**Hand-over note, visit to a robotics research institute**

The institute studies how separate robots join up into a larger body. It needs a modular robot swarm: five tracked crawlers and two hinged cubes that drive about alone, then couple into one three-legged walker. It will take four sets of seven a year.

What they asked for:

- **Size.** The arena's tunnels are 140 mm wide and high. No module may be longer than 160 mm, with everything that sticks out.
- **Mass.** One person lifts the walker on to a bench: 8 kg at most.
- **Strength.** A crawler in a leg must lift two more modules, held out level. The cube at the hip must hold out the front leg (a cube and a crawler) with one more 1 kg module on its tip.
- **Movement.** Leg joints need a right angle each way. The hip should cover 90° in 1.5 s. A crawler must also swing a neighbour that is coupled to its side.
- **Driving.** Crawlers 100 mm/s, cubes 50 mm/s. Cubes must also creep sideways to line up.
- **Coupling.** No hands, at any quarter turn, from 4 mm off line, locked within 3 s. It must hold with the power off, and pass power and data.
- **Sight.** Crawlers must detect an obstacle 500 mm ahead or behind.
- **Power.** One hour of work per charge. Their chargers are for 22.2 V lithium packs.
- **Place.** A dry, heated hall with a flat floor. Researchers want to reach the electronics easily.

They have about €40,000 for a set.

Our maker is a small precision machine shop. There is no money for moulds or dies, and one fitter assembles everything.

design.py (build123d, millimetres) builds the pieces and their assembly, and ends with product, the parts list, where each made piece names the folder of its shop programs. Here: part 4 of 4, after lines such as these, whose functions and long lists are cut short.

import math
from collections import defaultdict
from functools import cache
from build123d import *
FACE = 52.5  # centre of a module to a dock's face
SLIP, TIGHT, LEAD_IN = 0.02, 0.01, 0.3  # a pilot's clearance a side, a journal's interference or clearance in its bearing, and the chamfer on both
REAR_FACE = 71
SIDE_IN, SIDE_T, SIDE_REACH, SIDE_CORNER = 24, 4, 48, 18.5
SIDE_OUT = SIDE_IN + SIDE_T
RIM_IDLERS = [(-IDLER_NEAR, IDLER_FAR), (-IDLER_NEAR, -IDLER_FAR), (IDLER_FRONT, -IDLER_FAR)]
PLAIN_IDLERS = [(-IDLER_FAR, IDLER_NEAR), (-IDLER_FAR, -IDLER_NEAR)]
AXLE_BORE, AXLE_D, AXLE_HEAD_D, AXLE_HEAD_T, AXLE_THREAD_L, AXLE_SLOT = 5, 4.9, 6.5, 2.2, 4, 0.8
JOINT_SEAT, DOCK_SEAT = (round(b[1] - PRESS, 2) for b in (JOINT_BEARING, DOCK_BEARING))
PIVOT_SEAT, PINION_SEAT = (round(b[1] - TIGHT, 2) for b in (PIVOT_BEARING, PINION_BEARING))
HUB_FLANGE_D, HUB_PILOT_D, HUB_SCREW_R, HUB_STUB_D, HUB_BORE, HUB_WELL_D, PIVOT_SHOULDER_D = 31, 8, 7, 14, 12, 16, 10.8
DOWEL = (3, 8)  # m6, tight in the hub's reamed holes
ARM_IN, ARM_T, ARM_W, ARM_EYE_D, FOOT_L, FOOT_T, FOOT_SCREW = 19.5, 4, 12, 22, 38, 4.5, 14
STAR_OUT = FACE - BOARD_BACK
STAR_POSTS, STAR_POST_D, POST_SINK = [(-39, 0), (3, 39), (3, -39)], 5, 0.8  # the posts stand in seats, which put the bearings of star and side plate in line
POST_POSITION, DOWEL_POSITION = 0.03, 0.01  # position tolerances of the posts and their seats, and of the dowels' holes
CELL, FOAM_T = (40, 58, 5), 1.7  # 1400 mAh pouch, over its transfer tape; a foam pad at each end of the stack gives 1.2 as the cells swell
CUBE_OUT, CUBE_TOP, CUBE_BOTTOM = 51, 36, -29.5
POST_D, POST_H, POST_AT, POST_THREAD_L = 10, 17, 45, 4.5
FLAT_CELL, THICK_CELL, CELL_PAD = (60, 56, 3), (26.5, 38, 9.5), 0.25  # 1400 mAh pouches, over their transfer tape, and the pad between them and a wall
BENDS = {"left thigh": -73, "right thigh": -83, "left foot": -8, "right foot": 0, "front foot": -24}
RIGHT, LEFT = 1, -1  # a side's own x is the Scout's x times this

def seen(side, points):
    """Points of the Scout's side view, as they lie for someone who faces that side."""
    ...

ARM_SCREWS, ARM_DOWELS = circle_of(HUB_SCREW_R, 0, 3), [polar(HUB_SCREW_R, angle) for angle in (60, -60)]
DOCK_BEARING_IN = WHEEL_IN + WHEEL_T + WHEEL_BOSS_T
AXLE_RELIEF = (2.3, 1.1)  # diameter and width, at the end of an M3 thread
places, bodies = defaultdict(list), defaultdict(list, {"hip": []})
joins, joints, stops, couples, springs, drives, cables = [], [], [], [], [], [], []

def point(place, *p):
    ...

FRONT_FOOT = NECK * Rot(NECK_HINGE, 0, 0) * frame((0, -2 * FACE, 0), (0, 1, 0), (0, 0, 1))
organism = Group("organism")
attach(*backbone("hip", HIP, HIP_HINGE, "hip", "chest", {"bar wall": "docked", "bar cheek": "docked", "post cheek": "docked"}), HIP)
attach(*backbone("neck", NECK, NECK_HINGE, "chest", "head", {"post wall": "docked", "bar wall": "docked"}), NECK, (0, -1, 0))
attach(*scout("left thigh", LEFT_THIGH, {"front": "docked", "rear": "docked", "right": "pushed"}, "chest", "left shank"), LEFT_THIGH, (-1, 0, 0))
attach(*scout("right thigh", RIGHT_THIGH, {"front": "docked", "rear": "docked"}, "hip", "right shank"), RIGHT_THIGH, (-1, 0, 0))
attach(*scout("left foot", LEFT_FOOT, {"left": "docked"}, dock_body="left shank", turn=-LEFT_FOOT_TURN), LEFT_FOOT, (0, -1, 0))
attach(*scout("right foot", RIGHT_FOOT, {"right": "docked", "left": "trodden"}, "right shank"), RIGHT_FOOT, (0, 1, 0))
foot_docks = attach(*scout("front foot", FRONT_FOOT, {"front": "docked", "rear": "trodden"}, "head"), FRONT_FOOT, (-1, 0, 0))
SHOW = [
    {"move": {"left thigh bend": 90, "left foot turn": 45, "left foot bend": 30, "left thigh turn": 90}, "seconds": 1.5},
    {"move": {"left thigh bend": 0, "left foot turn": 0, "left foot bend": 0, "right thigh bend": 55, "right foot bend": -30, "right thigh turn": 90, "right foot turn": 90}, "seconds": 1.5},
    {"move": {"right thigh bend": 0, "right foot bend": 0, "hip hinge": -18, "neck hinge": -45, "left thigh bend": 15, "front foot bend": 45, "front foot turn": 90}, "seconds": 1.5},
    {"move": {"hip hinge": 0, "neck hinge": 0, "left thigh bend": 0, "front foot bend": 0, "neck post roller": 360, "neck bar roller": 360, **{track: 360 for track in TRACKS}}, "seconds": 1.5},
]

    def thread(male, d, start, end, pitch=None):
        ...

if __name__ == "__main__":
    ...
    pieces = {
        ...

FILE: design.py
        **{name: {"bought": "insulating double-sided tape, 0.25 thick", "material": "PET", "finish": "black plastic", "grams": grams} for name, grams in (("Flat cell pad", 1), ("Thick cell pad", 0.8))},
        "Track": {"bought": "rubber hobby track belt, 16.5 wide, 51 links", "material": "rubber", "finish": "#2b2623 rubber", "grams": 13},
        "Contact crown": {"bought": "spring contact connector, 9 gold-plated pins, 2 A each, 7 high, 1 travel", "material": "brass", "finish": "gold", "grams": 0.8},
        "Line laser": {"bought": "line laser module 6 x 10, 650 nm, 3 V 5 mW", "material": "brass", "finish": "brass", "grams": 1.5},
        "Camera": {"bought": "VGA camera module 5 mm, reflowable, 3.3 V", "material": "ABS", "finish": "black plastic", "grams": 0.2},
        **{name: {"bought": f"lithium-polymer pouch cell {size[2]} x {size[0]} x {size[1]}, 3.7 V 1400 mAh, with leads, protection and thermistor", "material": "aluminium foil", "finish": "#b8b8b4 plastic", "grams": 25}
           for name, size in (("Scout cell", CELL), ("Flat cell", FLAT_CELL), ("Thick cell", THICK_CELL))},
    }
    pieces["Idler axle"]["threads"] = [thread(True, 3, (0, 0, -AXLE_RELIEF[1]), (0, 0, -AXLE_THREAD_L))]
    pieces["Post"]["threads"] = [thread(True, 3, (0, 0, -AXLE_RELIEF[1]), (0, 0, -POST_THREAD_L))]
    for name, side in (("Right plate", RIGHT), ("Left plate", LEFT)):
        pieces[name]["threads"] = [thread(False, 3, (*p, SIDE_T), (*p, 0)) for p in seen(side, RIM_IDLERS + PLAIN_IDLERS)]
    for name in ("Post wall", "Cheek"):
        pieces[name]["threads"] = [thread(False, 3, (POST_AT, CUBE_TOP, POST_AT - FACE), (POST_AT, CUBE_TOP - POST_THREAD_L - 0.8, POST_AT - FACE))]

    def pattern(datums, points, z, d, zone):
        return {"general": "ISO 2768-mK", "datums": [list(p) for p in datums], "features": [{"at": [*p, z], "d": d, "position": zone} for p in points]}

    arm_face, star_boss, post_end = ARM_IN + ARM_T, DOCK_BEARING_IN - STAR_OUT, SIDE_OUT - POST_SINK - STAR_OUT
    tolerances = {"Bend hub": pattern([(-HUB_SCREW_R, 0, arm_face), (HUB_PILOT_D / 2 - SLIP, 0, arm_face - 1)], ARM_DOWELS, arm_face + 1, DOWEL[0], DOWEL_POSITION),
                  "Driven arm": pattern([(-HUB_SCREW_R, 0, ARM_T), (HUB_PILOT_D / 2, 0, ARM_T / 2)], ARM_DOWELS, ARM_T / 2, DOWEL[0], DOWEL_POSITION)}
    for name, side, bore in (("Right", RIGHT, PIVOT_SEAT), ("Left", LEFT, DOCK_SEAT)):
        star_posts = seen(side, STAR_POSTS)
        tolerances[f"{name} plate"] = pattern([(JOINT_SEAT / 2 + 1, 0, SIDE_T), (JOINT_SEAT / 2, 0, SIDE_T / 2)], star_posts, SIDE_T - POST_SINK / 2, STAR_POST_D, POST_POSITION)
        tolerances[f"{name} star"] = pattern([(star_posts[0][0], STAR_POST_D / 3, post_end), (bore / 2, 0, star_boss + 1)], star_posts, post_end + POST_SINK, STAR_POST_D - 2 * SLIP, POST_POSITION)

    product = {
        "name": "SYMBRION / REPLICATOR modular robot organism",
        "yearly": 4,  # a research series: some thirty modules a year
        "pieces": pieces,
        "tolerances": tolerances,
        "bodies": dict(bodies),
        "joins": joins,
        "joints": joints,
        "stops": stops,
        "couples": couples,
        "springs": springs,
        "drives": drives,
        # Each module has its own rails. +22V: six protected cells in series, 22.2 V, on 5 A leads, through a 3 A fuse, the main switch and a diode; every feed after it bears 3 A.
        # +3V3: a step-down regulator on each board, 1 A at most. +1V8: the Ethernet switch's core, 0.6 A. +2V5: the drive controller's core, from its own regulator.
        # +6V: a step-down regulator on each board that has a bridge, 2 A; it limits at 2.5 A if both tracks stall. There is no stop button: the drivers' inputs are pulled low, so a watchdog's reset stops them.
        # Each dock's controller switches the bus on to its contacts, through a 2 A fuse
        # Data: each module has a five-port Ethernet switch, with a port for each of its four docks and one for its own controller, which leads the other boards by SPI
        # Scout: cells - pack and balance leads - bottom board (monitor, fuse, main switch, front laser) - grey riser - top board (switch, drive controller).
        #   Bend motor and its Hall sensors: DRV8313 on the left board, black lead, limited to 0.34 A (5 N m); a relay on the board shorts its windings when the power goes. Turn motor: the same on the right board. Both boards hang on grey leads from the top board.
        #   Bend angle: AS5048A on the back of the right board, over the hub's magnet. Turn angle: code ring and reader, thin black lead to the left board; its controller keeps count of the turn in its memory.
        #   Track motors: two DRV8837 on the top board, red and black leads, 1.6 A. Lock motors: a DRV8837 on each end board, yellow and blue leads, stopped at 0.3 A.
        #   Front board and its Ethernet: the wires over the top; its camera: the amber cable. Rear board: the black loop; its camera and Ethernet: the pale ribbon; its laser: a red lead. Turning dock: the lead through the hub.
        # Cube: cells - red lead and pale ribbon - manager board (monitor, fuse, main switch) - red and black leads - post board - bus and Ethernet leads across the hinge - core board (switch); a grey lead to each cheek board.
        #   Hinge motor, its Hall sensors and thermistor: DRV8313 on the core board, limited to 1.31 A (8 N m); a 27 V Zener diode takes what it feeds back. Hinge angle: AS5048A on the back of the bar half's cheek board, over the drive arm's magnet.
        #   Roller motors: a DRV8837 on each wall board, red and blue leads, 1.6 A. Lock motors: as on the Scout.
        "cables": cables,
        "order": organism.steps,  # screws, axles and posts go in with thread locker; gears, worms and lock rings are greased
        "tools": [{"on": foot_docks["rear"]["housing"], "at": point(FRONT_FOOT * Rot(0, BENDS["front foot"], 0), -REAR_FACE, 0, 0), "payload_kg": 1}],
        "balances": True,
        "spec": {"grams": 7000, "volts": 22.2,  # seven modules of 1 kg
                 "loads": list({drive["joint"].split()[-1]: {"joint": drive["joint"], "newton_metres": drive["peak"]} for drive in drives if drive["peak"] > 1}.values())},  # one joint of each kind
        "show": SHOW,
    }
